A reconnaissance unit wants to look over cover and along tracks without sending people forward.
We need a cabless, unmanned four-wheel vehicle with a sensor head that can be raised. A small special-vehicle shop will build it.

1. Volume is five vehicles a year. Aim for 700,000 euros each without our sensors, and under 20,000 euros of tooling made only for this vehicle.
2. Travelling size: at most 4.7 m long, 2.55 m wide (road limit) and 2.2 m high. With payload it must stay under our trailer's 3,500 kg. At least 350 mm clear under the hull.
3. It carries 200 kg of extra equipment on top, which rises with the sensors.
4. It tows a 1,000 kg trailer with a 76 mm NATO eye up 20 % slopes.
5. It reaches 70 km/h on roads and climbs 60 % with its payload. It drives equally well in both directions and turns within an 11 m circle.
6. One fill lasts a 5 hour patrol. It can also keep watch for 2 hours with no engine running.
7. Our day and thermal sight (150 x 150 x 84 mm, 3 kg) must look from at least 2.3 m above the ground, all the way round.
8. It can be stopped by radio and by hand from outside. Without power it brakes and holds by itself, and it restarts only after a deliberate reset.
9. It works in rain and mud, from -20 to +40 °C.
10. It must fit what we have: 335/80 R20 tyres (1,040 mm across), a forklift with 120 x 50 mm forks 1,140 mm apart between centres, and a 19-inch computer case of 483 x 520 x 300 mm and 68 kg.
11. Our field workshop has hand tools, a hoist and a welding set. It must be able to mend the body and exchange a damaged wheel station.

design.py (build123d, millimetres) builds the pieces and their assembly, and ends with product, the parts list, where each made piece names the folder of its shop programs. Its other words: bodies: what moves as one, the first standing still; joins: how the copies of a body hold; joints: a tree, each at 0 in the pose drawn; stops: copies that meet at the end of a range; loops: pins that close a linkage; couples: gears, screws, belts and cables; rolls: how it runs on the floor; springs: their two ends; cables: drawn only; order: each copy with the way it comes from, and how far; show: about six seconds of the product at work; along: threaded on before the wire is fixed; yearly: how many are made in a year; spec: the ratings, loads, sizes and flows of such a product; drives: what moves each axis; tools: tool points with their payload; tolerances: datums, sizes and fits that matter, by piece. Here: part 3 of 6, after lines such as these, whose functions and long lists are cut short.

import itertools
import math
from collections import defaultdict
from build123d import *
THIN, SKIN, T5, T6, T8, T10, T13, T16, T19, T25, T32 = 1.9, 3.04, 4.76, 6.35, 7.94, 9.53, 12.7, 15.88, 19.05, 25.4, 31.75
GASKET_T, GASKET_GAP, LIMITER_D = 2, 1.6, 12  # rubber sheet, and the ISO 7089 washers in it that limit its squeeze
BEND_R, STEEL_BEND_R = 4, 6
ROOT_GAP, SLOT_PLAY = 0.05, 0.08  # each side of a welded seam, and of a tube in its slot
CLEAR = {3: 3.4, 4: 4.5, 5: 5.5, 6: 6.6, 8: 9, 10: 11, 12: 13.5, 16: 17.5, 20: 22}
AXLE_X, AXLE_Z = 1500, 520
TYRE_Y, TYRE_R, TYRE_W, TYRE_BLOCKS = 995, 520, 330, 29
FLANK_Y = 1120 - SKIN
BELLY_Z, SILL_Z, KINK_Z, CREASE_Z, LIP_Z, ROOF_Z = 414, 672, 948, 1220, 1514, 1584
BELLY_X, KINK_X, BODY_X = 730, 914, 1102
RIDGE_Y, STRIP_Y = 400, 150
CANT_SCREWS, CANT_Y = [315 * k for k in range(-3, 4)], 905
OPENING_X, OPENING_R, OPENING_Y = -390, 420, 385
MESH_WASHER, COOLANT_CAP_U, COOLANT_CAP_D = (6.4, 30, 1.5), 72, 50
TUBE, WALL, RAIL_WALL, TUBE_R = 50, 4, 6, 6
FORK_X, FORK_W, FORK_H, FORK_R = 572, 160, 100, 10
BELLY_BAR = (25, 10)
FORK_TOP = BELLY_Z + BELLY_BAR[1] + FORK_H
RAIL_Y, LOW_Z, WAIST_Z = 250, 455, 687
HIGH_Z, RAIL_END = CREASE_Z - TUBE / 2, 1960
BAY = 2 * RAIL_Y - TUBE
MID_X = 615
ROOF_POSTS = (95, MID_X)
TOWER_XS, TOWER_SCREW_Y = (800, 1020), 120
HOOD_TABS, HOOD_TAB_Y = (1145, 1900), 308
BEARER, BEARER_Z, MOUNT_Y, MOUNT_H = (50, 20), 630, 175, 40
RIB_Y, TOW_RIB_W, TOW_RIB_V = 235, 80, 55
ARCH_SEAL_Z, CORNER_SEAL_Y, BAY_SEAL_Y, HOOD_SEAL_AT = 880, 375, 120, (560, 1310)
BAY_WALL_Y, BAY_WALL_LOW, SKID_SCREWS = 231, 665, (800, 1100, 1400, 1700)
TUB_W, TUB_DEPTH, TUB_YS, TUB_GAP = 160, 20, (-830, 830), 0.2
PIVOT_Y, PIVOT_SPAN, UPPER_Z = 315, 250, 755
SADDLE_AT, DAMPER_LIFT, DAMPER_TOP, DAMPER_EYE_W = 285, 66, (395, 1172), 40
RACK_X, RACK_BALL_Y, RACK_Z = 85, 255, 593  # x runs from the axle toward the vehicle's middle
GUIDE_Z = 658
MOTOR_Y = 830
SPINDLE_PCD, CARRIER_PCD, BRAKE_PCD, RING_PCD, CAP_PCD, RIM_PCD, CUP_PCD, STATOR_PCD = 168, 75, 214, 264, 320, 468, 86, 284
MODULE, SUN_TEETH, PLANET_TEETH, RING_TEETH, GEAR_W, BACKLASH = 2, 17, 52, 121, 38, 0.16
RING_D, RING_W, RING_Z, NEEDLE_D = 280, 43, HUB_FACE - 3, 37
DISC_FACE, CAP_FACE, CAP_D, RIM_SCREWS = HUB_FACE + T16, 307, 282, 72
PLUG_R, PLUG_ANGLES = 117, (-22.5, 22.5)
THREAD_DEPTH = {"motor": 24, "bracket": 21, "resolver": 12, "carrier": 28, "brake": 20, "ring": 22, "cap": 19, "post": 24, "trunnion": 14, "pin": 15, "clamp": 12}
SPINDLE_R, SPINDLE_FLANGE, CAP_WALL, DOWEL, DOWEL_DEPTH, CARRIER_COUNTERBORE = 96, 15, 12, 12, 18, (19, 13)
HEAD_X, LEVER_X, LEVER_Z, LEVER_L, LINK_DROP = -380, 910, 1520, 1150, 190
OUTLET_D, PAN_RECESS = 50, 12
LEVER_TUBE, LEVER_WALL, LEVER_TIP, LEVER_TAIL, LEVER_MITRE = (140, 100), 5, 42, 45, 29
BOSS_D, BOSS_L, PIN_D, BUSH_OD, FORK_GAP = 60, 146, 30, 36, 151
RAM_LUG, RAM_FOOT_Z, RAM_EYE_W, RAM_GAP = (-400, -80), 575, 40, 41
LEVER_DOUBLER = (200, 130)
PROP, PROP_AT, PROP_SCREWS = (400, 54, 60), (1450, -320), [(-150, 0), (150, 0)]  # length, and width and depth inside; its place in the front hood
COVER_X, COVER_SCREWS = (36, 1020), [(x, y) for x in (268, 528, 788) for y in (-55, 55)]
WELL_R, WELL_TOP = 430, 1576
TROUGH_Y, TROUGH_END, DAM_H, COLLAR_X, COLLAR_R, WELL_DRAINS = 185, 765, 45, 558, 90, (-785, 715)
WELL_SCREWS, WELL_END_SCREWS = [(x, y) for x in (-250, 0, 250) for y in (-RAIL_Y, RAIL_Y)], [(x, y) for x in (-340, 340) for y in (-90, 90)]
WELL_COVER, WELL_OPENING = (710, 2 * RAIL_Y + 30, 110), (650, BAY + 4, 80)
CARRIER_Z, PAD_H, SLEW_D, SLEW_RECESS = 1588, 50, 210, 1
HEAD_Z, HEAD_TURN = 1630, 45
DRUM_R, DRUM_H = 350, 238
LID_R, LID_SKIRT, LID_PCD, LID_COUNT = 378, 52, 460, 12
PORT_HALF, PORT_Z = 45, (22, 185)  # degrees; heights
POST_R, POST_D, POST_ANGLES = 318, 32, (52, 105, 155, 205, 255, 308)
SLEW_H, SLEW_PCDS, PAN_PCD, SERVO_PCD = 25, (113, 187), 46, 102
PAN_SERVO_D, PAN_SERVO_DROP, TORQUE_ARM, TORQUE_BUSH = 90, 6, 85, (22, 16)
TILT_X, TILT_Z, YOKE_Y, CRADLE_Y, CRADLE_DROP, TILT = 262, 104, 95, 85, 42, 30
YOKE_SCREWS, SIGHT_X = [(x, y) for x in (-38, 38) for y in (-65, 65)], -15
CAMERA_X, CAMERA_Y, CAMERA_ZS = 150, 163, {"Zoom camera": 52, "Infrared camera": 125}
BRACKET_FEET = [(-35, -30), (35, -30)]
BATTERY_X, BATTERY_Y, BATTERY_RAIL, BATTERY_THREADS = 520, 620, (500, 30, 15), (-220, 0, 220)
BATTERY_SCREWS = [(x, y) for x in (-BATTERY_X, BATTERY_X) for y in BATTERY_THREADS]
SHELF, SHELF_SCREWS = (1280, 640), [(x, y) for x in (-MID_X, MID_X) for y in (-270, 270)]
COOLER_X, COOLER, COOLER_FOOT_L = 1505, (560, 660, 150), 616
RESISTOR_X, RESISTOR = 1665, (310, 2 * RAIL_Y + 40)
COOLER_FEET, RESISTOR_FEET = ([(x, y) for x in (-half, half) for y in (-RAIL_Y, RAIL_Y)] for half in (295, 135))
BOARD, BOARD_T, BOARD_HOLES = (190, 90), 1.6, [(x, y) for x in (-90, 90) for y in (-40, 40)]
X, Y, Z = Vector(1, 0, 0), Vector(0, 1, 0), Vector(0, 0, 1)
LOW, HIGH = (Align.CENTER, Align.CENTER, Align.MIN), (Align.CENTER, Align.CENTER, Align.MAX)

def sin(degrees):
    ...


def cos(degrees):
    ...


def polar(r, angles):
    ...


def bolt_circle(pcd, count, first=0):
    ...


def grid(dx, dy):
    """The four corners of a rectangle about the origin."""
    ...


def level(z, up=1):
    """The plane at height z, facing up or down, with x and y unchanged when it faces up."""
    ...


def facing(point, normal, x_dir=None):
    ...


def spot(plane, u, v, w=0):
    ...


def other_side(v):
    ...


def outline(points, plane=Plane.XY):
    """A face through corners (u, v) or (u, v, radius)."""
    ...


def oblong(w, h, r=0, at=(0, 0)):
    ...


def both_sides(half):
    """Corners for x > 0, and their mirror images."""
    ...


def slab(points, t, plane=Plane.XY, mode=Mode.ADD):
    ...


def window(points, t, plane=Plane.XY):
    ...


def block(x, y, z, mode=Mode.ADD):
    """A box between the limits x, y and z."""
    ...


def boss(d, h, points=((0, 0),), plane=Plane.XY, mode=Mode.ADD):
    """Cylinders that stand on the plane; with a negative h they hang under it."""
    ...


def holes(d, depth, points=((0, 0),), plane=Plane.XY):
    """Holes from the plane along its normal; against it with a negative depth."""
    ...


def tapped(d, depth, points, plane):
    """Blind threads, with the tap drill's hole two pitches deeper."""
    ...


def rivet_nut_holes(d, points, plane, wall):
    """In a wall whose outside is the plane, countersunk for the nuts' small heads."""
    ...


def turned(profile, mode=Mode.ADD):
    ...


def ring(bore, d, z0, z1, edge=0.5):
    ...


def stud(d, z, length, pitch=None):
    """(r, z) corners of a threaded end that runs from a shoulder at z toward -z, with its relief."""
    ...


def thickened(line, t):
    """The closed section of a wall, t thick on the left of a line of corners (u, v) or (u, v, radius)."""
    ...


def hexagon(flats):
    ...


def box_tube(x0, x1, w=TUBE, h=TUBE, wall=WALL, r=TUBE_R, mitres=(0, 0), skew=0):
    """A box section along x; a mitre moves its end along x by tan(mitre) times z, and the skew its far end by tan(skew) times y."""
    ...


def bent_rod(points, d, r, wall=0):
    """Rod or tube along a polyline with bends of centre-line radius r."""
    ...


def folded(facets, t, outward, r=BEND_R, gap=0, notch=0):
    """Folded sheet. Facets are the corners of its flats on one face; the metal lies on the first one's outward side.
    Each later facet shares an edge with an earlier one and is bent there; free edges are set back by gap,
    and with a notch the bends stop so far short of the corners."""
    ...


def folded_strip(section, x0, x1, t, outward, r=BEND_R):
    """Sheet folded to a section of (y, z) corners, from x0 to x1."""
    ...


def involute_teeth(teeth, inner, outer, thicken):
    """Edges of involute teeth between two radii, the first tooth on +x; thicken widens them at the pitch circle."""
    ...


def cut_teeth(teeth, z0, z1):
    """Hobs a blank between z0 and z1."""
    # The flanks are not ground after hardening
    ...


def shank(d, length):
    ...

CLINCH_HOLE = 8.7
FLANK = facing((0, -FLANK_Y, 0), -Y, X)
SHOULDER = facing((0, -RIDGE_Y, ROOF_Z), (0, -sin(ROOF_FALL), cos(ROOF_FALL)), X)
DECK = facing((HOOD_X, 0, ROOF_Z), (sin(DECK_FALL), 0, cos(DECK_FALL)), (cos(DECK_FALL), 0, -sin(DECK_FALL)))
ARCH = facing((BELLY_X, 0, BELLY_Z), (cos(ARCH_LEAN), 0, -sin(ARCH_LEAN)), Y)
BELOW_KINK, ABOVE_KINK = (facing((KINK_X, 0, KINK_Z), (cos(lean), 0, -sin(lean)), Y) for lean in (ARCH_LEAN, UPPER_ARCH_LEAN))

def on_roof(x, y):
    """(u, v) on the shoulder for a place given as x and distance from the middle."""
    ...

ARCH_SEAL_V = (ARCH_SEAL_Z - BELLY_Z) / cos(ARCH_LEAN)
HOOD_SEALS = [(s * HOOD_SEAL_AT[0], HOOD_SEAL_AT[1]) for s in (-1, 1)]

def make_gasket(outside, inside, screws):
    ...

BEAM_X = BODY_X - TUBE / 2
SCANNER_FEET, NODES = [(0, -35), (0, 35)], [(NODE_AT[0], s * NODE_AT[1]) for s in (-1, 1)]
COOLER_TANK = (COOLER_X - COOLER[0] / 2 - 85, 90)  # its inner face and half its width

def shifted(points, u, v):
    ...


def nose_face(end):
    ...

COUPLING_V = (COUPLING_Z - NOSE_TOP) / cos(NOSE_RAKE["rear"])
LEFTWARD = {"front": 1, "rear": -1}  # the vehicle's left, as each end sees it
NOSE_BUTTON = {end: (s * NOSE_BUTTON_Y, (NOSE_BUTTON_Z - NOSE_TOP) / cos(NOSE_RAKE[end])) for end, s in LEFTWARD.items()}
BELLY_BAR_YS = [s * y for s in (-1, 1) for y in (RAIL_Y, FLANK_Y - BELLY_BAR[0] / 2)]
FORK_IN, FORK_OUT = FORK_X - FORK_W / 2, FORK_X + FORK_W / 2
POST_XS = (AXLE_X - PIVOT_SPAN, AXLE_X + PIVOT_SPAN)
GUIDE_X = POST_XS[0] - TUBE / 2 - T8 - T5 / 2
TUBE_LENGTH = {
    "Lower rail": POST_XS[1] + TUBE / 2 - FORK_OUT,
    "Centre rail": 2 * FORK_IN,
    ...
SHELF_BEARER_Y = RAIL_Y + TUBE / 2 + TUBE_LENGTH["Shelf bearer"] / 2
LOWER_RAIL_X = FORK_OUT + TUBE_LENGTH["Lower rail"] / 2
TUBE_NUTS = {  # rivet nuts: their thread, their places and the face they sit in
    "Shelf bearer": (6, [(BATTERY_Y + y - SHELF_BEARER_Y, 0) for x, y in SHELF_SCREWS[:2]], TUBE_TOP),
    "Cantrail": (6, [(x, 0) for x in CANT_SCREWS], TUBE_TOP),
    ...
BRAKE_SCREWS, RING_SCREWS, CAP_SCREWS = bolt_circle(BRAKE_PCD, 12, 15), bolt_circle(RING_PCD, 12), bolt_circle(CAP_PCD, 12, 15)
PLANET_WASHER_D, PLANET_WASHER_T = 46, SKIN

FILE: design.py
def make_planet_washer():
    with BuildPart() as washer:
        with BuildSketch():
            Circle(PLANET_WASHER_D / 2)
            Circle(CLEAR[8] / 2, mode=Mode.SUBTRACT)
        extrude(amount=PLANET_WASHER_T)
    return washer.part


PLANET_BORE = NEEDLE_D - 0.02  # N6
PLANET = ring(PLANET_BORE, MODULE * (PLANET_TEETH + 2), 0, GEAR_W)


def make_planet():
    with BuildPart() as planet:
        turned(PLANET)
        cut_teeth(PLANET_TEETH, -1, GEAR_W + 1)
    return planet.part


RING_TIP = MODULE * (RING_TEETH - 2) / 2 + 0.2
RING = [(RING_TIP, 0), (RING_D / 2 - 0.05, 0, 0.5), (RING_D / 2 - 0.05, RING_W, 1), (RING_TIP, RING_W)]


def ring_gaps():
    return involute_teeth(RING_TEETH, RING_TIP - 0.2, MODULE * (RING_TEETH + 2.5) / 2, BACKLASH).moved(Rot(0, 0, 180 / RING_TEETH))


def make_ring_gear():
    with BuildPart() as gear:
        turned(RING)
        extrude(Face(ring_gaps()), RING_W, dir=Z, mode=Mode.SUBTRACT)
        tapped(8, THREAD_DEPTH["ring"], RING_SCREWS, Plane.XY)
    return gear.part


def make_wheel_disc():
    with BuildPart() as disc:
        boss(2 * (BEAD_R - 7.3), T16)
        holes(RING_D + 0.6, T16)
        holes(CLEAR[10], T16, CAP_SCREWS)
        holes(6, T16, bolt_circle(RIM_PCD, RIM_SCREWS))
    return disc.part


O_RING_ROOM, OIL_PLUGS = 3.6, polar(PLUG_R, PLUG_ANGLES)
CAP = [(0, CAP_FACE), (CAP_D / 2, CAP_FACE, 2), (151, 290), (168, 288), (172, DISC_FACE + 14), (172, DISC_FACE, 0.5), (RING_D / 2 + 2.4, DISC_FACE), (RING_D / 2 + 2.4, DISC_FACE + O_RING_ROOM), (RING_D / 2, DISC_FACE + O_RING_ROOM, 0.3), (RING_D / 2, RING_Z + RING_W + 1), (128, RING_Z + RING_W + 1), (128, CAP_FACE - CAP_WALL), (0, CAP_FACE - CAP_WALL)]


def make_hub_cap():
    """Closes the gear's oil room; two plugs fill and drain it."""
    with BuildPart() as cap:
        turned(CAP)
        tapped(10, THREAD_DEPTH["cap"], CAP_SCREWS, level(DISC_FACE))
        holes(12, -CAP_WALL, OIL_PLUGS, level(CAP_FACE))
    return cap.part


def make_oil_plug():
    with BuildPart() as plug:  # its taper thread is drawn straight
        turned([(0, 0), (6, 0), *shank(12, 10)])
        slab(hexagon(6), 5, level(-3.9), Mode.SUBTRACT)
    return plug.part


def make_o_ring():
    with BuildPart() as seal:
        Torus(RING_D / 2 + 1.5, 1.5)
    return seal.part


def make_socket(d, length, thread):
    """A sealed, keyed round connector with its plug on, on a threaded neck."""
    with BuildPart() as socket:
        turned([(0, -12), (thread / 2, -12, 1), (thread / 2, 0), (d / 2, 0), (d / 2, 4), (0.42 * d, 4), (0.42 * d, 12), (d / 2, 12), (d / 2, 0.7 * length, 1), (0.36 * d, length), (0, length)])
    return socket.part


NIPPLE_NECK = 32


def make_nipple():
    """Passes through the upright plate and seals in the stator."""
    with BuildPart() as nipple:
        turned([(3, -NIPPLE_NECK), (6, -NIPPLE_NECK, 1), (6, 0), (6, 8), (5, 8), (5, 28), (3, 28)])
        slab(hexagon(17), 8)
        holes(6, 8)
    return nipple.part


# Wheel, about the tyre's middle
BEAD_R, FLANGE_R, RIM_HALF = 254, 284, 140
RIM_SEAT = DISC_FACE + MOTOR_Y - TYRE_Y


def make_rim():
    """11 x 20 rim with a mounting ring."""
    half = [(BEAD_R, RIM_HALF), (FLANGE_R - 8, RIM_HALF, 3), (FLANGE_R, RIM_HALF + 8, 2), (FLANGE_R - 3, RIM_HALF + 13, 2), (FLANGE_R - 12, RIM_HALF + 7, 3), (BEAD_R, RIM_HALF + 5, 6), (BEAD_R - 7, RIM_HALF - 12)]
    with BuildPart() as rim:
        revolve(outline([*half, (BEAD_R - 7, RIM_SEAT + 10), (227, RIM_SEAT + 10), (226, RIM_SEAT + 15), (221, RIM_SEAT + 15), (221, RIM_SEAT), (BEAD_R - 7, RIM_SEAT), *((p[0], -p[1], *p[2:]) for p in reversed(half))], Plane.XZ), Axis.Z)
        holes(CLEAR[6], 10, bolt_circle(RIM_PCD, RIM_SCREWS), level(RIM_SEAT))
    return rim.part


def make_tyre():
    """335/80 R20 with shoulder blocks, three rows of tread blocks and three ribs on each wall."""
    w, tread = TYRE_W / 2, TYRE_R - 20
    ribs = [p for r, z in ((400, w), (416, w - 1), (432, w - 3)) for p in ((r - 2, z), (r, z - 2.5), (r + 2, z - 0.3))]
    outside = [(BEAD_R, RIM_HALF - 25), (BEAD_R, RIM_HALF - 0.1), (FLANGE_R - 6, RIM_HALF - 0.1), (FLANGE_R + 10, RIM_HALF + 8, 20), (345, w, 120), *ribs, (452, w - 7), (456, w - 12), (TYRE_R - 12, w - 17, 6), (TYRE_R - 4, 98), (tread, 96), (tread, 84), (TYRE_R - 3, 82), (TYRE_R, 36), (tread, 34), (tread, 24), (TYRE_R, 22)]
    inside = [(tread - 24, 130, 50), (350, w - 16, 60)]
    flipped = lambda corners: [(p[0], -p[1], *p[2:]) for p in reversed(corners)]
    section = [*outside, *flipped(outside), *flipped(inside), *inside]
    step = 360 / TYRE_BLOCKS
    with BuildPart() as tyre:
        revolve(outline(section, Plane.XZ), Axis.Z)
        notch = Solid.extrude(outline([(tread - 1, 90), (tread - 8, 128), (468, w - 22), (462, w + 5), (TYRE_R + 9, w + 5), (TYRE_R + 9, 90)], Plane.XZ.offset(-20)), (0, -40, 0))
        groove = Solid.extrude(outline(oblong(30, 58, 0, (tread + 14, 0)), Plane.XZ.offset(-10)), (0, -20, 0))
        cuts = [(notch, Location()), (notch, Rot(0, 0, step / 2) * Rot(180, 0, 0)), (groove, Pos(0, 0, 59) * Rot(0, 0, step / 2)), (groove, Pos(0, 0, -59)), (groove, Rot(0, 0, step / 4))]
        add([shape.moved(Rot(0, 0, k * step) * place) for k in range(TYRE_BLOCKS) for shape, place in cuts], mode=Mode.SUBTRACT)
    return tyre.part


# ---------------------------------------------------------------- Lever arm; it swings about its own y and reaches along -x

LEVER_MID = ROOF_Z - LEVER_TUBE[1] / 2 - LEVER_Z  # the tube's middle above the pivot
SIDEWAYS = lambda y: facing((0, y, 0), -Y, X)  # x and z as u and v
RAM_TOP = (LEVER_X + RAM_LUG[0], LEVER_Z + RAM_LUG[1])


def ram_length(lift):
    x, z = RAM_LUG
    return math.dist((FORK_X, RAM_FOOT_Z), (LEVER_X + x * cos(lift) + z * sin(lift), LEVER_Z - x * sin(lift) + z * cos(lift)))


RAM_L = ram_length(0)
LEVER_OUTLET = 230 - LEVER_L  # the cables go in at the open tail and come out here
LEVER_NUTS = 6, shifted(COVER_SCREWS, -LEVER_X, 0), level(LEVER_TUBE[1] / 2)
LEVER_LUG_Z = LEVER_MID - LEVER_TUBE[1] / 2 - T13


def make_lever_tube():
    """About its own middle line."""
    w, h = LEVER_TUBE
    with BuildPart() as tube:
        box_tube(-LEVER_L - LEVER_TIP, LEVER_TAIL, w, h, LEVER_WALL, LEVER_WALL, (LEVER_MITRE, 0))
        holes(BOSS_D + 0.2, w, [(0, -LEVER_MID), (-LEVER_L, -LEVER_MID)], SIDEWAYS(w / 2))
        rivet_nut_holes(*LEVER_NUTS, LEVER_WALL)
        holes(OUTLET_D, LEVER_WALL, [(LEVER_OUTLET, 0)], level(-h / 2))
    return tube.part


def make_lever_doubler():
    """Leads the ram's push into the tube's side walls."""
    with BuildPart() as plate:
        slab(oblong(*LEVER_DOUBLER, 20), T13)
    return plate.part


def make_lever_cover():
    """The roof's middle strip, which rises with the arm."""
    with BuildPart() as cover:
        slab(oblong(COVER_X[1] - COVER_X[0], 2 * STRIP_Y, 2, (sum(COVER_X) / 2, 0)), SKIN)
        holes(CLEAR[6], SKIN, COVER_SCREWS)
    return cover.part


PIVOT_BOSS = ring(BUSH_OD, BOSS_D, -BOSS_L / 2, BOSS_L / 2, 1)


def make_pivot_boss():
    with BuildPart() as part:
        turned(PIVOT_BOSS)
    return part.part


BUSH_BORE_R, BUSH_SEAT_R = PIN_D / 2 + 0.02, BUSH_OD / 2 + 0.035  # pressing in closes the bore to PIN_D
PIVOT_BUSH = [(BUSH_BORE_R, -30, 0.5), (BUSH_SEAT_R, -30, 0.7), (BUSH_SEAT_R, 0), (24, 0), (24, 2.2), (BUSH_BORE_R, 2.2, 0.5)]


def make_pivot_bush():
    with BuildPart() as bush:
        turned(PIVOT_BUSH)
    return bush.part


def pin_profile(d, grip, thread, pitch=None):
    """A headed pin whose shoulder stands just inside the far plate."""
    r = d / 2 - 0.03
    return [(0, 8), (d / 2 + 7, 8, 1), (d / 2 + 7, 0), (r, 0), (r, 0.2 - grip, 1), *stud(thread, 0.2 - grip, 1.5 * thread, pitch), (0, 0.2 - grip - 1.5 * thread)]


ARM_PIN, RAM_PIN = pin_profile(PIN_D, FORK_GAP + 2 * T13, 20, 1.5), pin_profile(25, RAM_GAP + 2 * T13, 16)


def make_headed_pin(profile):
    with BuildPart() as pin:
        turned(profile)
    return pin.part


def make_level_link():
    with BuildPart() as link:
        slab([(45, -45, 44), (45, 45, 44), (-60, 45, 60), (-160, 22, 60), (160 - LEVER_L, 22, 60), (60 - LEVER_L, 45, 60), (-45 - LEVER_L, 45, 44), (-45 - LEVER_L, -45, 44), (60 - LEVER_L, -45, 60), (160 - LEVER_L, -22, 60), (-160, -22, 60), (-60, -45, 60)], T13)
        holes(BOSS_D + 0.4, T13, [(0, 0), (-LEVER_L, 0)])
    return link.part


TOWER_BASE_Z, TOWER_SCREWS = CREASE_Z + BEARER[1], [(x - LEVER_X, y) for x in TOWER_XS for y in (-TOWER_SCREW_Y, TOWER_SCREW_Y)]


def make_tower_base():
    """Both towers are welded to it and bored; then it is screwed to the frame."""
    with BuildPart() as base:
        slab(oblong(TOWER_XS[1] - TOWER_XS[0] + BEARER[0], 2 * TOWER_SCREW_Y + 50, 8), T13)
        window(oblong(160, 110, 20), T13)
        holes(CLEAR[12], T13, TOWER_SCREWS)
    return base.part


def make_lever_tower():
    a, b, foot = TOWER_XS[0] - 20 - LEVER_X, TOWER_XS[1] + 20 - LEVER_X, TOWER_BASE_Z + T13 - LEVER_Z
    with BuildPart() as tower:
        slab([(a, foot), (b, foot), (b, foot + 30), (38, 42, 34), (-38, 42, 34), (a, foot + 30)], T13)
        holes(PIN_D, T13, [(0, 0), (0, -LINK_DROP)])
    return tower.part


WRIST_X = LEVER_X - LEVER_L - HEAD_X  # the carrier's pivots ahead of the pan axis
WELL_COVER_Z = CREASE_Z + SKIN + GASKET_GAP
CHEEK_FOOT = WELL_COVER_Z + SKIN + PAD_H


def make_carrier_cheek():
    """About the upper pivot."""
    top, foot = CARRIER_Z - LEVER_Z, CHEEK_FOOT - LEVER_Z
    with BuildPart() as cheek:
        slab([(42, top), (-WRIST_X - 90, top), (-WRIST_X - 90, top - 30, 10), (-60, -90, 60), (-42, foot, 10), (42, foot, 10)], T13)
        holes(PIN_D, T13, [(0, 0), (0, -LINK_DROP)])
    return cheek.part


SLEW_SCREWS = [bolt_circle(pcd, 8, 22.5) for pcd in SLEW_PCDS]
SERVO_SCREWS, PAN_SCREWS = bolt_circle(SERVO_PCD, 6), bolt_circle(PAN_PCD, 6)
SLEW_Z, SLEW_SEAT_D, PAN_SERVO_Z = CARRIER_Z + T13 - SLEW_RECESS, SLEW_D + 0.05, CARRIER_Z - PAN_SERVO_DROP
PAN_HOLE = 76


def make_carrier_blank():
    with BuildPart() as blank:
        slab(oblong(WRIST_X + 170, 240, 30, ((WRIST_X - 70) / 2, 0)), T13)
        holes(PAN_HOLE, T13)
        holes(8, T13, [*SLEW_SCREWS[1], (-TORQUE_ARM, 0)])
    return blank.part


def make_carrier_plate():
    """The slewing ring's seat is milled after welding, and centres it."""
    with BuildPart() as plate:
        add(make_carrier_blank())
        holes(SLEW_SEAT_D, -SLEW_RECESS, plane=level(T13))
    return plate.part


def make_torque_arm():
    """The pan servo hangs on the hub; this arm and a rubber bush only keep it from turning."""
    with BuildPart() as arm:
        slab([(60, -60, 50), (60, 60, 50), (-40, 60, 40), (-TORQUE_ARM - 20, 18, 14), (-TORQUE_ARM - 20, -18, 14), (-40, -60, 40)], T5)
        holes(PAN_HOLE, T5)
        holes(5, T5, SERVO_SCREWS)
        holes(TORQUE_BUSH[0], T5, [(-TORQUE_ARM, 0)])
    return arm.part


def make_ram_body():
    """Ball-screw actuator along z from its foot eye, the motor beside it."""
    with BuildPart() as ram:
        boss(56, RAM_EYE_W - 0.4, plane=SIDEWAYS(RAM_EYE_W / 2 - 0.2))
        block((-22, 22), (0.2 - RAM_EYE_W / 2, RAM_EYE_W / 2 - 0.2), (0, 50))
        slab(oblong(200, 96, 20, (-52, 0)), 80, level(48))
        boss(90, 230, [(-104, 0)], level(128))
        boss(80, RAM_L - 228, plane=level(128))
        holes(50.1, RAM_L, plane=level(200))
        holes(25, RAM_EYE_W, plane=SIDEWAYS(RAM_EYE_W / 2))
    return ram.part


def make_ram_rod():
    with BuildPart() as rod:
        boss(50, RAM_L - 270, plane=level(210))
        block((-18, 18), (0.2 - RAM_EYE_W / 2, RAM_EYE_W / 2 - 0.2), (RAM_L - 62, RAM_L))
        boss(52, RAM_EYE_W - 0.4, [(0, RAM_L)], SIDEWAYS(RAM_EYE_W / 2 - 0.2))
        holes(25, RAM_EYE_W, [(0, RAM_L)], SIDEWAYS(RAM_EYE_W / 2))
    return rod.part


def make_lever_prop():
    """For work under the raised head: stands round the ram's bare rod, between its body and the lever's lugs."""
    length, width, depth = PROP
    with BuildPart() as prop:
        folded_strip([(-width / 2, T5 + depth), (-width / 2, T5), (width / 2, T5), (width / 2, T5 + depth)], -length / 2, length / 2, T5, -Y, STEEL_BEND_R)
        holes(CLEAR[6], T5, PROP_SCREWS)
    return prop.part


PAD_X, PAD_Y = HEAD_X + WRIST_X, (FORK_GAP + T13) / 2
PAD_PLACES = [(PAD_X, -PAD_Y), (PAD_X, PAD_Y)]


def make_well_floor():
    """With a tongue under the arm's slot: all rain that falls in runs to two drains."""
    reach = TROUGH_END - OPENING_X + 7
    with BuildPart() as floor:
        boss(2 * WELL_R + 20, SKIN)
        slab(oblong(reach, 2 * TROUGH_Y + 20, 5, (reach / 2, 0)), SKIN)
        holes(CLEAR[6], SKIN, WELL_SCREWS)
        holes(CLINCH_HOLE, SKIN, WELL_END_SCREWS)
        window(oblong(*WELL_OPENING), SKIN)
        holes(2 * (COLLAR_R - THIN), SKIN, [(COLLAR_X - OPENING_X, 0)])
        holes(DRAIN_SPIGOT[0] - 2 * DRAIN_SPIGOT[1], SKIN, [(x - OPENING_X, 0) for x in WELL_DRAINS])
    return floor.part


def make_well_cover():
    """With the arm up it comes out, and the service batteries after it."""
    with BuildPart() as cover:
        slab(oblong(*WELL_COVER), SKIN)
        holes(CLEAR[6], SKIN, WELL_SCREWS + WELL_END_SCREWS)
        holes(CLEAR[8], SKIN, shifted(PAD_PLACES, -OPENING_X, 0))
    return cover.part


def make_well_gasket():
    return make_gasket(WELL_COVER, WELL_OPENING, WELL_SCREWS + WELL_END_SCREWS)


WELL_H, DRAIN_SPIGOT = WELL_TOP - CREASE_Z - SKIN, (20, 2, 40)  # diameter, wall and length
WELL_GAP = math.degrees(math.asin((TROUGH_Y + THIN + ROOT_GAP) / (WELL_R - THIN)))
TROUGH_FROM = OPENING_X + (WELL_R - THIN) * cos(WELL_GAP) - 5


def make_well_wall():
    """Rolled; open toward the trough."""
    with BuildPart() as wall:
        revolve(outline(oblong(THIN, WELL_H, 0, (WELL_R - THIN / 2, WELL_H / 2)), Plane.XZ.rotated((0, 0, WELL_GAP))), Axis.Z, 360 - 2 * WELL_GAP)
    return wall.part

def make_trough_wall():
    with BuildPart() as wall:
        slab([(TROUGH_FROM, 0), (TROUGH_END + THIN, 0), (TROUGH_END + THIN, WELL_H, 10), (TROUGH_FROM, WELL_H)], THIN)
    return wall.part


def make_trough_dam():
    with BuildPart() as dam:
        slab(oblong(2 * (TROUGH_Y - ROOT_GAP), DAM_H, 0, (0, DAM_H / 2)), THIN)
    return dam.part


def make_ram_collar():
    """Rolled; stands round the hole that the ram swings in."""
    with BuildPart() as collar:
        boss(2 * COLLAR_R, DAM_H)
        holes(2 * (COLLAR_R - THIN), DAM_H)
    return collar.part


def make_drain_spigot():
    d, wall, length = DRAIN_SPIGOT
    with BuildPart() as spigot:
        boss(d, length)
        holes(d - 2 * wall, length)
    return spigot.part


def make_rest_pad():
    with BuildPart() as pad:
        turned([(0, -16), (4, -16), (4, 0), (25, 0), (22, PAD_H, 3), (0, PAD_H)])
    return pad.part


# ---------------------------------------------------------------- Sensor head; x points out of its port

def make_slew_ring(part):
    """Crossed-roller ring 90 x 210 x 25."""
    with BuildPart() as slew:
        if part == "outer":
            turned([(74.05, 0), (SLEW_D / 2, 0, 0.3), (SLEW_D / 2, SLEW_H - 1, 1), (74.05, SLEW_H - 1), (74.05, 17), (78, 13), (74.05, 9)])
            holes(CLEAR[8], SLEW_H, SLEW_SCREWS[1])
            holes(14, -10, SLEW_SCREWS[1], level(SLEW_H))
        else:
            turned([(45, 1, 1), (74, 1), (74, 9), (77.9, 13), (74, 17), (74, SLEW_H), (45, SLEW_H, 1)])
            holes(8, -20, SLEW_SCREWS[0], level(SLEW_H))
    return slew.part


PAN_HUB_T = HEAD_Z - SLEW_Z - SLEW_H
PAN_FOOT, PAN_PILOT_R = CARRIER_Z - HEAD_Z, 0.33 * PAN_SERVO_D + 0.01
PAN_HUB = [(12, PAN_FOOT, 0.5), (PAN_PILOT_R, PAN_FOOT), (PAN_PILOT_R, PAN_FOOT - 3, 0.5), (35, PAN_FOOT - 3, 0.5), (35, -18), (44.98, -18, 1), (44.98, -PAN_HUB_T), (70, -PAN_HUB_T), (70, 0, 0.5), (32, 0, 0.5), (32, -PAN_RECESS), (12, -PAN_RECESS, 0.5)]


def make_pan_hub():
    with BuildPart() as hub:
        turned(PAN_HUB)
        holes(CLEAR[5], -PAN_RECESS - PAN_FOOT, PAN_SCREWS, level(PAN_FOOT))
        holes(CLEAR[8], -PAN_HUB_T, SLEW_SCREWS[0])
    return hub.part


def make_servo_case(d, flange, length, screws, hole, back_threads=()):
    """Hollow-shaft servo with strain-wave gear, brake and encoder; its flange bears on z = 0."""
    with BuildPart() as case:
        turned([(0.33 * d + 0.05, 0), (flange / 2, 0), (flange / 2, -8), (d / 2, -8), (d / 2, -length, 2), (0.11 * d, -length), (0.11 * d, -20), (0.33 * d + 0.05, -20)])
        holes(hole, -8, screws)
        if back_threads:
            holes(4, 8, back_threads, level(-length))
    return case.part


def make_servo_output(d, proud, screws, thread):
    with BuildPart() as output:
        turned([(0.11 * d, -19.9), (0.33 * d, -19.9), (0.33 * d, proud, 0.5), (0.11 * d, proud)])
        holes(thread, -12, screws, level(proud))
    return output.part


SLIP_RING_SCREWS, PAN_SERVO_L = bolt_circle(56, 3), 110


def make_slip_ring():
    with BuildPart() as slip:
        turned([(0, 12), (9.85, 12, 0.5), (9.85, 0), (32, 0), (32, -3), (22, -3), (22, -55, 2), (0, -55)])
        holes(CLEAR[4], -3, SLIP_RING_SCREWS)
    return slip.part


HEAD_POSTS, POST_SINK = polar(POST_R, POST_ANGLES), 22.5
VIDEO_UNIT_X = -190


def post_screw_holes(face):
    with Locations(*on(face, HEAD_POSTS)):
        CounterSinkHole(CLEAR[10] / 2, POST_SINK / 2, counter_sink_angle=90)


def make_drum_floor():
    """Rain that comes in at the port runs out at the drains, and at the holes under the sight's screws."""
    brackets = [(CAMERA_X + x, s * (CAMERA_Y + y)) for s in (-1, 1) for x, y in BRACKET_FEET]
    with BuildPart() as floor:
        boss(2 * DRUM_R + 6, T10)
        holes(12, T10)
        holes(14, T10, polar(300, (90, 180, 270)) + shifted(SIGHT_SCREWS, TILT_X, 0))
        holes(CLEAR[8], T10, SLEW_SCREWS[0])
        post_screw_holes(level(0, -1))
        holes(CLEAR[6], T10, shifted(YOKE_SCREWS, TILT_X, 0))
        holes(6, T10, brackets + shifted(unit_feet("Video encoder"), VIDEO_UNIT_X, 0))
    return floor.part


def arc_wall(r0, r1, z0, z1, half, mode=Mode.ADD):
    """Part of a round wall, half degrees to each side of +x."""
    revolve(outline([(r0, z0), (r1, z0), (r1, z1), (r0, z1)], Plane.XZ.rotated((0, 0, -half))), Axis.Z, 2 * half, mode=mode)


def make_drum_wall():
    """The port is open, as a pane would blind the thermal sight; what stands behind it is sealed."""
    with BuildPart() as wall:
        turned([(DRUM_R - SKIN, T10), (DRUM_R, T10), (DRUM_R, DRUM_H), (DRUM_R - SKIN, DRUM_H)])
        arc_wall(DRUM_R - 10, DRUM_R + 10, *PORT_Z, PORT_HALF, Mode.SUBTRACT)
    return wall.part


TOMMY_HOLE = facing((POST_D / 2, 0, 60), -X)
HEAD_POST = [(0, 0), (POST_D / 2, 0, 0.5), (POST_D / 2, DRUM_H - T10, 0.5), (0, DRUM_H - T10)]


def make_head_post():
    """Drawn tight to the floor and the lid ring by a steel screw at each end."""
    with BuildPart() as post:
        turned(HEAD_POST)
        tapped(10, THREAD_DEPTH["post"], [(0, 0)], Plane.XY)
        tapped(10, -THREAD_DEPTH["post"], [(0, 0)], level(DRUM_H - T10))
        holes(8, POST_D, plane=TOMMY_HOLE)
    return post.part


def make_lid_ring():
    """Lies on the wall and the posts, and takes the payload."""
    with BuildPart() as plate:
        boss(2 * DRUM_R, T10)
        holes(LID_PCD - 50, T10)
        holes(6, T10, bolt_circle(LID_PCD, LID_COUNT))
        post_screw_holes(level(T10))
    return plate.part


LID_INSIDE = [(0, 0), (LID_R + 1, 0, 6), (LID_R - 3, -16, 3), (LID_R - 9, -19, 5), (LID_R - 11, -31, 3), (LID_R - 17, -34, 5), (DRUM_R + 5.5, -LID_SKIRT)]


def make_drum_lid():
    """Spun; its skirt turns in under the rim in two steps."""
    with BuildPart() as lid:
        revolve(outline(thickened(LID_INSIDE, THIN), Plane.XZ), Axis.Z)
        holes(CLEAR[6], THIN, bolt_circle(LID_PCD, LID_COUNT))
    return lid.part


# Tilt axis along y
TILT_SERVO_SCREWS, TILT_OUTPUT_SCREWS, TILT_BEARING_SCREWS = bolt_circle(72, 4, 45), bolt_circle(28, 4, 45), [(-32, 0), (32, 0)]
SENSORS = {  # size, threads in its base, and lenses as (y, diameter)
    "Sight": ((150, 150, 84), [(0, -50), (0, 50)], [(-42, 54), (9, 40), (51, 34)]),
    "Zoom camera": ((150, 54, 60), [(-40, 0), (40, 0)], [(0, 46)]),
    "Infrared camera": ((110, 54, 56), [(-30, 0), (30, 0)], [(0, 46)]),
}
SIGHT_SCREWS = shifted(SENSORS["Sight"][1], SIGHT_X, 0)
TILT_PROUD = YOKE_Y + T6 - CRADLE_Y - T5  # from the yoke's outside to the cradle's


def make_yoke():
    base = T10 + T6 - TILT_Z
    with BuildPart() as yoke:
        cheek = lambda y: [(x, y, z) for x, z in both_sides([(55, base), (55, base + 50), (44, 46)])]
        folded([[(x, y, base) for x, y, r in oblong(110, 2 * YOKE_Y)], cheek(-YOKE_Y), cheek(YOKE_Y)], T6, -Z, 10)
        holes(14, -T6, SIGHT_SCREWS, level(base))
        holes(6, -T6, YOKE_SCREWS, level(base))
        holes(44, T6, plane=SIDEWAYS(-YOKE_Y))
        holes(5, T6, TILT_SERVO_SCREWS, SIDEWAYS(-YOKE_Y))
        holes(30, -T6, plane=SIDEWAYS(YOKE_Y))
        holes(6, -T6, TILT_BEARING_SCREWS, SIDEWAYS(YOKE_Y))
    return yoke.part


def make_cradle():
    with BuildPart() as cradle:
        folded_strip([(-CRADLE_Y, 32), (-CRADLE_Y, -CRADLE_DROP), (CRADLE_Y, -CRADLE_DROP), (CRADLE_Y, 32)], -58, 30, T5, -Y, 6)
        holes(CLEAR[5], -T5, SIGHT_SCREWS, level(-CRADLE_DROP))
        holes(CLEAR[4], T5, TILT_OUTPUT_SCREWS, SIDEWAYS(-CRADLE_Y))
        holes(13, T5, plane=SIDEWAYS(-CRADLE_Y))
        holes(CLEAR[8], -T5, plane=SIDEWAYS(CRADLE_Y))
    return cradle.part


TRUNNION_R = 7.504  # k5
TRUNNION = [(0, 0), (12, 0, 0.5), (12, TILT_PROUD), (TRUNNION_R, TILT_PROUD), (TRUNNION_R, 28, 1), (0, 28)]


def make_trunnion():
    with BuildPart() as trunnion:
        turned(TRUNNION)
        tapped(8, THREAD_DEPTH["trunnion"], [(0, 0)], Plane.XY)
    return trunnion.part


def make_flange_bearing():
    with BuildPart() as housing:
        slab([(-42, -6, 5), (0, -24, 20), (42, -6, 5), (42, 6, 5), (0, 24, 20), (-42, 6, 5)], 6)
        boss(42, 16)
        holes(22.1, 16)
        holes(CLEAR[6], 6, TILT_BEARING_SCREWS)
    return housing.part


def make_sensor(name):
    (length, width, height), screws, lenses = SENSORS[name]
    front = Plane.YZ.offset(length / 2 - 12)
    with BuildPart() as sensor:
        slab(oblong(width, height, 6, (0, height / 2)), length - 12, Plane.YZ.offset(-length / 2))
        for y, d in lenses:
            boss(d, 12, [(y, height / 2)], front)
            holes(d - 8, -4, [(y, height / 2)], front.offset(12))
        holes(5, 10, screws)
    return sensor.part


def make_camera_bracket():
    """Its foot points to -y; a zoom and an infrared camera lie on their sides against y = 0."""
    with BuildPart() as bracket:
        folded_strip([(-45, T5), (-T5, T5), (-T5, 145)], -55, 55, T5, -Z, 6)
        holes(CLEAR[6], T5, BRACKET_FEET)
        holes(CLEAR[5], T5, [(x, z) for name, z in CAMERA_ZS.items() for x, y in SENSORS[name][1]], SIDEWAYS(0))
    return bracket.part


# ---------------------------------------------------------------- Power, computers and their trays

UNITS = {  # case x, y, z, and its sockets along x and y; it stands on a foot plate with four holes
    "Inverter": (220, 300, 110, 3, 2),
    "Power box": (300, 300, 200, 6, 2),
    "Generator converter": (300, 220, 130, 3, 2),
    "DC converter": (220, 160, 80, 3, 2),
    "Fuse box": (260, 200, 90, 6, 4),
    "Computer rack": (483, 520, 300, 10, 3),
    "Drive controller": (220, 160, 70, 3, 3),
    "Coolant header": (250, 180, 150, 4, 4),
    "Service battery": (175, 300, 190, 1, 2),
    "Brake unit": (160, 200, 180, 2, 5),
    "Navigator": (150, 170, 130, 1, 1),
    "Video encoder": (110, 200, 70, 2, 4),
}
FOOT_T, SOCKET_PITCH, SOCKET_H = 5, 40, 20
SHELF_UNITS = {
    "left": [("Inverter", -440, -140), ("Inverter", 440, -140), ("Power box", 0, -130), ("Generator converter", -205, 180), ("DC converter", 120, 190), ("Fuse box", 440, 170), ("Brake unit", -490, 180)],
    "right": [("Inverter", -440, 140), ("Inverter", 440, 140), ("Computer rack", 0, 0), ("Drive controller", 440, -170), ("Coolant header", -440, -160)],
}
TUNNEL_UNITS = [("Service battery", -376, 0), ("Service battery", -104, 0), ("Navigator", 105, 0)]


def unit_feet(name):
    return grid(UNITS[name][0] + 24, UNITS[name][1] - 30)


def socket_grid(nx, ny):
    return [((i - (nx - 1) / 2) * SOCKET_PITCH, (j - (ny - 1) / 2) * SOCKET_PITCH) for j in range(ny) for i in range(nx)]


def unit_sockets(name):
    if name == "Service battery":
        return [(0, -110), (0, 110)]
    return socket_grid(*(NODE_SOCKETS if name == "Hood node" else UNITS[name][3:]))


def make_unit(name):
    """A sealed case with keyed sockets and cooling ribs on its lid."""
    x, y, z, columns, rows = UNITS[name]
    ribs = [] if name == "Service battery" else range(rows * SOCKET_PITCH // 2 + 20, y // 2 - 12, 25)
    with BuildPart() as unit:
        slab(oblong(x + 44, y, 6), FOOT_T)
        slab(oblong(x, y, 8), z)
        boss(30, SOCKET_H, unit_sockets(name), level(z))
        for v in ribs:
            with Locations((0, -v, z), (0, v, z)):
                Box(x - 30, 6, 6, align=LOW)
        holes(CLEAR[6], FOOT_T, unit_feet(name))
    return unit.part


NODE, NODE_SOCKETS = (170, 100, 45), (4, 2)


def make_hood_node():
    with BuildPart() as node:
        slab(oblong(*NODE[:2], 8), NODE[2])
        boss(22, SOCKET_H, unit_sockets("Hood node"), level(NODE[2]))
        holes(6, 14, SCANNER_FEET)
    return node.part


def make_shelf(side):
    length, width = SHELF
    with BuildPart() as shelf:
        folded_strip([(-width / 2, 45), (-width / 2, T6), (width / 2, T6), (width / 2, 45)], -length / 2, length / 2, T6, -Y, 10)
        holes(CLEAR[6], T6, SHELF_SCREWS)
        holes(6, T6, [(x + u, y + v) for name, x, y in SHELF_UNITS[side] for u, v in unit_feet(name)])
    return shelf.part


def make_tunnel_plate():
    with BuildPart() as plate:
        slab(oblong(2 * FORK_IN - 10, 2 * RAIL_Y, 5), T6)
        holes(6, T6, [(x + u, y + v) for name, x, y in TUNNEL_UNITS for u, v in unit_feet(name)])
    return plate.part


BATTERY, BATTERY_PLUG = (2 * FORK_IN - 14, 600, 250), (40, -315, 100)


def make_battery_pack():
    """Hangs between the battery rails by its flanges, whose underside is z = 0."""
    x, y, z = BATTERY
    with BuildPart() as pack:
        slab(oblong(x, y, 15), z, level(-95))
        slab(oblong(2 * BATTERY_X + 40, y - 80, 10), 8)
        holes(CLEAR[8], 8, BATTERY_SCREWS)
        boss(44, -20, [BATTERY_PLUG[::2]], SIDEWAYS(BATTERY_PLUG[1]))
    return pack.part


MOUNT_PLACES = grid(2 * PIVOT_SPAN, 2 * MOUNT_Y)


def make_rubber_mount():
    """The rubber lies between two steel cups, which meet after 4 mm in any direction and hold together if it tears."""
    with BuildPart() as mount:
        turned([(0, -18), (5, -18), (5, 0), (25, 0), (30, 5), (30, MOUNT_H - 14), (24, MOUNT_H - 10), (19, MOUNT_H - 10), (19, MOUNT_H - 5), (25, MOUNT_H - 5), (25, MOUNT_H), (5, MOUNT_H), (5, MOUNT_H + 24), (0, MOUNT_H + 24)])
    return mount.part


def make_generator_set():
    """Three-cylinder diesel with the generator on its SAE 5 housing, toward -x; the generator starts it. Its feet stand on z = 0."""
    crank = Plane.YZ.offset(-375)
    with BuildPart() as engine:
        slab(oblong(400, 220, 25, (110, 0)), 110, level(-30))  # sump
        slab(oblong(460, 260, 20, (105, 0)), 290, level(60))  # block
        slab(oblong(420, 200, 20, (110, 0)), 100, level(350))  # head
        slab(oblong(380, 140, 30, (110, 0)), 55, level(450))  # rocker cover
        boss(356, 70, [(0, 190)], crank.offset(190))  # flywheel housing
        boss(270, 190, [(0, 190)], crank)  # generator
        boss(150, 40, [(0, 190)], crank.offset(705))  # pulley
        boss(130, 245, [(0, 425)], crank.offset(20))  # air filter
        block((-115, -85), (-30, 30), (400, 440))
        boss(110, 340, [(-150, 395)], crank.offset(290))  # silencer
        bent_rod([(-70, -172, 395), (-335, -172, 395), (-335, -172, -200)], 44, 70, 2)  # tail pipe
        boss(90, 160, [(160, 290)], crank.offset(300))  # oil filter
        block((-370, -300), (80, 205), (60, 130))  # terminal box
        for x in (-PIVOT_SPAN, PIVOT_SPAN):
            block((x - 30, x + 30), (-MOUNT_Y - 30, MOUNT_Y + 30), (0, 10))
            block((x - 30, x + 30), (-90, 90), (0, 110))
        holes(CLEAR[10], 10, MOUNT_PLACES)
    return engine.part


TANK, FILLER_X = (440, 400, 450), -160  # 79 litres


def make_tank_half(which):
    """Two folded angles; with the two ends they close the tank."""
    x, y, z = TANK[0] / 2, TANK[1] / 2, TANK[2]
    section = [(-y, z), (-y, 0), (y, 0)] if which == "floor" else [(y, 0), (y, z), (-y, z)]
    with BuildPart() as half:
        folded_strip(section, -x, x, SKIN, -Y if which == "floor" else Y)
        if which == "top":
            holes(60.2, SKIN, [(FILLER_X, 0)], level(z))
    return half.part


def make_tank_end():
    w, h = TANK[1] / 2 + 1.5, TANK[2]
    with BuildPart() as end:
        slab([(-w, -1.5, BEND_R + 1.5), (w, -1.5), (w, h + 1.5, BEND_R + 1.5), (-w, h + 1.5)], SKIN)
    return end.part


def make_tank_foot():
    """Welded under the tank's ends; the two studs stand beyond its wall."""
    with BuildPart() as foot:
        slab(oblong(110, 2 * MOUNT_Y + 50, 8, (-30, 0)), T10)
        holes(CLEAR[10], T10, [(0, -MOUNT_Y), (0, MOUNT_Y)])
    return foot.part


def make_filler():
    with BuildPart() as filler:
        turned([(26, -3), (30, -3), (30, 0), (36, 0), (36, 3), (30, 3), (30, 50), (40, 50), (40, 75, 3), (0, 75), (0, 60), (26, 60)])
        boss(10, -TANK[2] - 20, [(-22, 0)], level(30))  # pick-up tube
    return filler.part


COOLER_FANS, COOLANT_CAP = grid(280, 320), spot(DECK, COOLANT_CAP_U, 0) - Vector(COOLER_X, 0, CREASE_Z)


def make_cooler():
    """Four fans blow outside air down through the drives' core, then the engine's, and out through the engine bay.
    The expansion tank, with a chamber for each circuit, is the highest point of both; the drives' pump hangs under it."""
    length, width, height = COOLER
    tank = (COOLER_TANK[0] - COOLER_X, -length / 2), (-COOLER_TANK[1], COOLER_TANK[1])
    with BuildPart() as cooler:
        slab(oblong(COOLER_FOOT_L, 2 * RAIL_Y + 40, 8), FOOT_T)
        slab(oblong(length, width, 10), height)
        slab(oblong(length - 30, BAY - 10, 20), 35, mode=Mode.SUBTRACT)
        boss(276, 55, COOLER_FANS, level(height))
        holes(264, 50, COOLER_FANS, level(height + 5))
        boss(100, 45, COOLER_FANS, level(height + 5))
        with Locations(*(Pos(x, y, height + 28) * Rot(0, 0, 60 * k) * Rot(25, 0, 0) for x, y in COOLER_FANS for k in range(3))):
            Box(256, 44, 2)
        block(*tank, (130, 310))
        boss(80, -100, [(sum(tank[0]) / 2, 0)], level(130))
        boss(40, 40, [(COOLANT_CAP.X, 0)], level(310))
        boss(COOLANT_CAP_D, 20, [(COOLANT_CAP.X, 0)], level(COOLANT_CAP.Z - 6))
        holes(CLEAR[6], FOOT_T, COOLER_FEET)
    return cooler.part


def make_brake_resistor():
    """Six elements in water jackets, on one plate."""
    with BuildPart() as resistor:
        slab(oblong(*RESISTOR, 8), FOOT_T)
        with Locations(*((x, 0, FOOT_T) for x in range(-125, 126, 50))):
            Box(30, 440, 80, align=LOW)
        holes(CLEAR[6], FOOT_T, RESISTOR_FEET)
    return resistor.part


def make_scanner():
    with BuildPart() as scanner:
        slab(oblong(102, 105, 10), 85)
        turned([(0, 85), (42, 85), (50, 135), (50, 150, 4), (0, 150)])
        holes(6, 14, SCANNER_FEET)
    return scanner.part


def make_panel_switch(head, high):
    """A unit for a 22.5 mm panel hole: head in front, threaded barrel behind."""
    with BuildPart() as switch:
        turned([(0, -45), (10, -45), (10, -16), (11, -15), (11, 0), (15, 0), (15, 8), (head / 2, 10), (head / 2, high, 3), (0, high)])
    return switch.part


def make_panel_nut():
    with BuildPart() as nut:
        slab(hexagon(27), 5)
        holes(22, 5)
    return nut.part


def make_standoff():
    with BuildPart() as standoff:
        boss(4.2, 12)
        holes(3, 12)
    return standoff.part


def make_stop_board():
    with BuildPart() as board:
        slab(oblong(*BOARD), BOARD_T)
        holes(3.2, BOARD_T, BOARD_HOLES)
    return board.part


# ---------------------------------------------------------------- Where each copy goes, what holds it, and in which order

PLACES, BODIES, JOINS = defaultdict(list), {"hull": []}, []
JOINTS, LOOPS, COUPLES, STOPS, SPRINGS, DRIVES, WHEELS = [], [], [], [], [], [], []
HALF_TURN, FLIP = Rot(0, 0, 180), Rot(180, 0, 0)
UPRIGHT, ACROSS = Rot(0, -90, 0), Rot(0, 0, 90)  # a tube stood on end, or laid across


def numbers(v):
    return [round(c, 4) for c in v]


def on(plane, points=((0, 0),), w=0, flip=False):
    """Places on a plane, w above it; flipped, they face the other way."""
    return [plane.location * Pos(p[0], p[1], w) * (FLIP if flip else Location()) for p in points]


def on_side(side, plane, points=((0, 0),), w=0, flip=False):
    """As on(), for a plane of the right side or its mirror image."""
    if side == "left":
        plane, points = facing(other_side(plane.origin), other_side(plane.z_dir), -other_side(plane.x_dir)), [(-p[0], p[1]) for p in points]
    return on(plane, points, w, flip)


def own_z(place):
    return (place * Pos(Z)).position - place.position


def turned_over(plane, t):
    """Where a flat plate lies on the left side that lies on this plane on the right."""
    return facing(other_side(plane.offset(t).origin), -other_side(plane.z_dir), other_side(plane.x_dir)).location


class Kit:
    """Copies that are placed in one frame, and the steps that put them together."""

    def __init__(self, frame=Location(), body="hull"):
        self.frame, self.body, self.steps = frame, body, []

    def aside(self, frame=Location(), body=None):
        return Kit(self.frame * frame, body or self.body)

    def point(self, *p):
        return numbers((self.frame * Pos(*p)).position)

    def way(self, v):
        return numbers((self.frame * Pos(*v)).position - self.frame.position)

    def place(self, piece, at=Location(), body=None):
        PLACES[piece].append(self.frame * at)
        copy = f"{piece}-{len(PLACES[piece])}"
        BODIES.setdefault(body or self.body, []).append(copy)
        return copy

    def step(self, copies, way, travel=None, **more):
        """way: where they come from, or a list of straight moves."""
        moves = {"path": [self.way(v) for v in way]} if isinstance(way, list) else {"from": self.way(way), "travel": travel}
        self.steps.append({"put": copies, **(moves if self.steps else {}), **more})

    def put(self, piece, places=Location(), way=None, travel=100, body=None, **joins):
        """Copies of one piece in one step; they come along their own z unless a way is given. joins: weld=[...], press=[...]."""
        many = isinstance(places, list)
        places = places if many else [places]
        copies = [self.place(piece, at, body) for at in places]
        self.step(copies, way if way is not None else own_z(places[0]), travel)
        JOINS.extend([copy, other, how] for how, others in joins.items() for other in others for copy in copies)
        return copies if many else copies[0]

    def fit(self, name, kit, way, travel=None, **more):
        """Brings in what was put together aside."""
        self.steps.append({"group": name, "steps": kit.steps})
        self.step(["@" + name], way, travel, **more)

    def follow(self, kit):
        self.steps += kit.steps

    def joint(self, name, kind, parent, child, at, axis, **more):
        JOINTS.append({"name": name, "type": kind, "on": parent, "moves": child, "at": self.point(*at), "axis": self.way(axis), **more})

    def loop(self, a, b, at, axis, **more):
        LOOPS.append({"between": [a, b], "at": self.point(*at), "axis": self.way(axis), **more})


def join(a, b, how):
    JOINS.append([a, b, how])


ENDS = {"front": Location(), "rear": HALF_TURN}
SIDES = {"right": -1, "left": 1}
DEEP = 1300  # out of the hull from anywhere in it


def set_rivet_nuts(kit, piece, d, points, plane):
    """In every copy of a tube, once it is welded and painted."""
    for n, frame in enumerate(PLACES[piece], 1):
        tube = Kit(frame, kit.body)
        tube.steps = kit.steps
        tube.put(f"Rivet nut M{d}", on(plane, points), travel=25, crimp=[f"{piece}-{n}"])


def weld_frame(kit):
    tube_at = lambda x, y, z, turn=Location(): Pos(x, y, z) * turn
    forks = {end: kit.put("Fork tube", turn * Pos(FORK_X, 0, FORK_TOP - FORK_H / 2) * ACROSS, Z) for end, turn in ENDS.items()}
    both = list(forks.values())
    centre = kit.put("Centre rail", [Pos(0, s * RAIL_Y, LOW_Z) for s in (-1, 1)], Z, 150, weld=both)
    bars = kit.put("Belly bar", [Pos(0, y, BELLY_Z + BELLY_BAR[1] / 2) for y in BELLY_BAR_YS], -Z, 50, weld=both)
    kit.put("Tunnel plate", Pos(0, 0, LOW_Z + TUBE / 2), Z, weld=centre)
    kit.put("Ram lug", [Pos(FORK_X, y, FORK_TOP) * Rot(90, 0, 0) for y in (-RAM_GAP / 2, RAM_GAP / 2 + T13)], Z, weld=[forks["front"]])
    posts, middles, walls, guides = {}, {}, [], {}
    for end, turn in ENDS.items():
        half = kit.aside(turn)
        half.steps = kit.steps
        half.put("Battery rail", [Pos(BATTERY_X, s * BATTERY_Y, FORK_TOP + BATTERY_RAIL[2] / 2) * ACROSS for s in (-1, 1)], Z, weld=[forks[end]])
        rails = half.put("Lower rail", [Pos(LOWER_RAIL_X, s * RAIL_Y, LOW_Z) for s in (-1, 1)], Z, 150, weld=[forks[end]])
        half.put("Cross tube", [tube_at(x, 0, LOW_Z, ACROSS) for x in POST_XS], Z, weld=rails)
        half.put("Rack plate", Pos(AXLE_X - RACK_X, 0, LOW_Z + TUBE / 2), Z, weld=rails)
        for s, rail in zip((-1, 1), rails):
            middles[end, s] = half.put("Middle post", tube_at(MID_X, s * RAIL_Y, FORK_TOP + TUBE_LENGTH["Middle post"] / 2, UPRIGHT), Z, weld=[forks[end]])
            for x in POST_XS:
                posts[end, s, x] = half.put("Axle post", tube_at(x, s * RAIL_Y, (LOW_Z + HIGH_Z) / 2, UPRIGHT), Z, weld=[rail])
                for face in (-1, 1):
                    first = x + face * (TUBE + T8) / 2 - s * T8 / 2
                    plate = half.put("Pivot plate", facing((first, s * RAIL_Y, 0), X * s, Y * s).location, Y * s, 150, weld=[posts[end, s, x]])
                    if x == POST_XS[0] and face < 0:
                        guides[end, s] = half.put("Hose guide", facing((GUIDE_X - s * T5 / 2, s * RAIL_Y, GUIDE_Z), X * s, Y * s).location, -X, 50, weld=[plate])
        for x in POST_XS:
            half.put("Engine bearer", tube_at(x, 0, BEARER_Z - BEARER[1] / 2, ACROSS), Z, 700, weld=[posts[end, s, x] for s in (-1, 1)])
        ribs = [half.put("Front nose rib" if end == "front" else "Rear nose rib", SIDEWAYS(s * (RIB_Y + T6 / 2) + T6 / 2).location, X, weld=[posts[end, s, POST_XS[1]]]) for s in (-1, 1)]
        if end == "rear":
            back = on(nose_face(end), [(0, COUPLING_V)], -T16)[0]
            half.put("Tow rib", [back * Pos(0, v - T10 / 2, 0) * Rot(-90, 0, 0) for v in (-TOW_RIB_V, TOW_RIB_V)], X, 200, weld=ribs)
            half.put("Coupling plate", back, X, weld=[*ribs, "Tow rib-1", "Tow rib-2"])
        half.put(end.capitalize() + " nose", Location(), X, 300, weld=ribs)
        walls.append(half.put("Arch wall", Location(), Z, 900, weld=rails))
        half.put("Wheel tub", on(BELOW_KINK, [(y, 0) for y in TUB_YS]), -ARCH.z_dir, 50, weld=walls[-1:])
    kit.put("Arch gusset", [SIDEWAYS(s * (FLANK_Y - 10) + SKIN / 2).location for s in (-1, 1)], X, weld=walls[:1])
    uppers = kit.put("Upper rail", [Pos(0, s * RAIL_Y, HIGH_Z) for s in (-1, 1)], Z, weld=walls)
    rail_of = lambda end, s: uppers[(s > 0) == (end == "front")]
    JOINS.extend([post, rail_of(*key[:2]), "weld"] for key, post in (*posts.items(), *middles.items()))
    crosses = kit.put("Cross tube", [tube_at(x, 0, HIGH_Z, ACROSS) for x in (*TOWER_XS, -TOWER_XS[1], RAIL_END - TUBE / 2, TUBE / 2 - RAIL_END)], Z, weld=uppers)
    kit.put("Pad bearer", tube_at(PAD_X, 0, WELL_COVER_Z - BEARER[1] / 2, ACROSS), Z, weld=uppers)
    for x, cross in zip(TOWER_XS, crosses):
        kit.put("Tower bearer", tube_at(x, 0, CREASE_Z + BEARER[1] / 2, ACROSS), Z, weld=[cross])
    waists = {}
    for s, turn in ((-1, Location()), (1, HALF_TURN)):
        waists[s] = kit.put("Waist tube", turn * Pos(0, TUBE / 2 - FLANK_Y, WAIST_Z), Y * s, weld=walls)
        kit.put("Sill", turn * FLANK.location, Y * s, weld=[*walls, *both, waists[s], bars[1 if s < 0 else 3]])
        for end, e in (("front", 1), ("rear", -1)):
            kit.put("Shelf bearer", tube_at(e * MID_X, s * SHELF_BEARER_Y, WAIST_Z, Rot(0, 0, 90 * s)), Z, 700, weld=[waists[s], middles[end, s * e]])
        for x in ROOF_POSTS:
            post = kit.put("Roof post", tube_at(x, s * RAIL_Y, CREASE_Z + TUBE_LENGTH["Roof post"] / 2, UPRIGHT), Z, weld=[uppers[s > 0]])
            kit.put("Post cap", Pos(x, s * RAIL_Y, ROOF_Z - T10), Z, weld=[post])
    bulkheads = []
    for (end, turn), wall in zip(ENDS.items(), walls):
        half = kit.aside(turn)
        half.steps = kit.steps
        for s in (-1, 1):
            side = SIDEWAYS(s * (BAY_WALL_Y + THIN / 2) + THIN / 2).location
            half.put("Inner bay wall", side, Y * -s, weld=[rail_of(end, s), posts[end, s, POST_XS[0]]])
            half.put("Outer bay wall" if end == "front" else "Engine bay wall", side, Y * -s, weld=[rail_of(end, s), *(posts[end, s, x] for x in POST_XS)])
            half.put("Rail doubler", on(SIDEWAYS(s * (BAY - T8) / 2 + T8 / 2), [(0, HIGH_Z)])[0], Y * -s, weld=[rail_of(end, s)])
            half.put("Damper tower", [facing((AXLE_X + face * (DAMPER_EYE_W + T8) / 2 - s * T8 / 2, s * RAIL_Y, 0), X * s, Y * s).location for face in (-1, 1)], Y * s, weld=[rail_of(end, s)])
            half.put("Hood tab", [Pos(x, s * HOOD_TAB_Y, CREASE_Z - T10) * Rot(0, 0, 90 - 90 * s) for x in HOOD_TABS], Y * s, weld=[rail_of(end, s)])
        bulkheads.append(half.put("Upper bulkhead", facing((BODY_X, 0, 0), X, Y).location, X + Z, weld=[wall, *uppers]))
        half.put("Roof beam", tube_at(BEAM_X, 0, ROOF_Z - TUBE / 2, ACROSS), Z, weld=bulkheads[-1:])
    kit.put("Cantrail", [on_side(side, SHOULDER, [on_roof(0, CANT_Y)], -SKIN - TUBE / 2)[0] for side in SIDES], Z, weld=bulkheads)
    for piece, nuts in TUBE_NUTS.items():
        set_rivet_nuts(kit, piece, *nuts)
    for (end, turn), wall, bulkhead in zip(ENDS.items(), walls, bulkheads):
        arch = lambda *ys: [turn * p for p in on(ARCH, [(y, ARCH_SEAL_V) for y in ys])]
        kit.put("Corner seal", arch(-CORNER_SEAL_Y, CORNER_SEAL_Y), travel=30, press=[wall])
        for s in (-1, 1):
            kit.put("Guide insert", turn * facing((GUIDE_X - T5 / 2, s * CORNER_SEAL_Y, GUIDE_Z), X, Y).location, X * -LEFTWARD[end], 30, press=[guides[end, s]])
        kit.put(end.capitalize() + " cable seal", arch(LEFTWARD[end] * BAY_SEAL_Y), travel=30, press=[wall])
        kit.put(end.capitalize() + " hose seal", arch(-LEFTWARD[end] * BAY_SEAL_Y), travel=30, press=[wall])
        kit.put("Hood seal", [turn * p for p in on(facing((BODY_X, 0, 0), X, Y), HOOD_SEALS)], travel=30, press=[bulkhead])
        button = turn * on(nose_face(end), [NOSE_BUTTON[end]])[0]
        kit.put("Stop button", button * Pos(0, 0, SKIN), travel=60)
        kit.put("Panel nut", button * FLIP, [own_z(button) * -50, X * (-LEFTWARD[end] * 80), Z * 900])
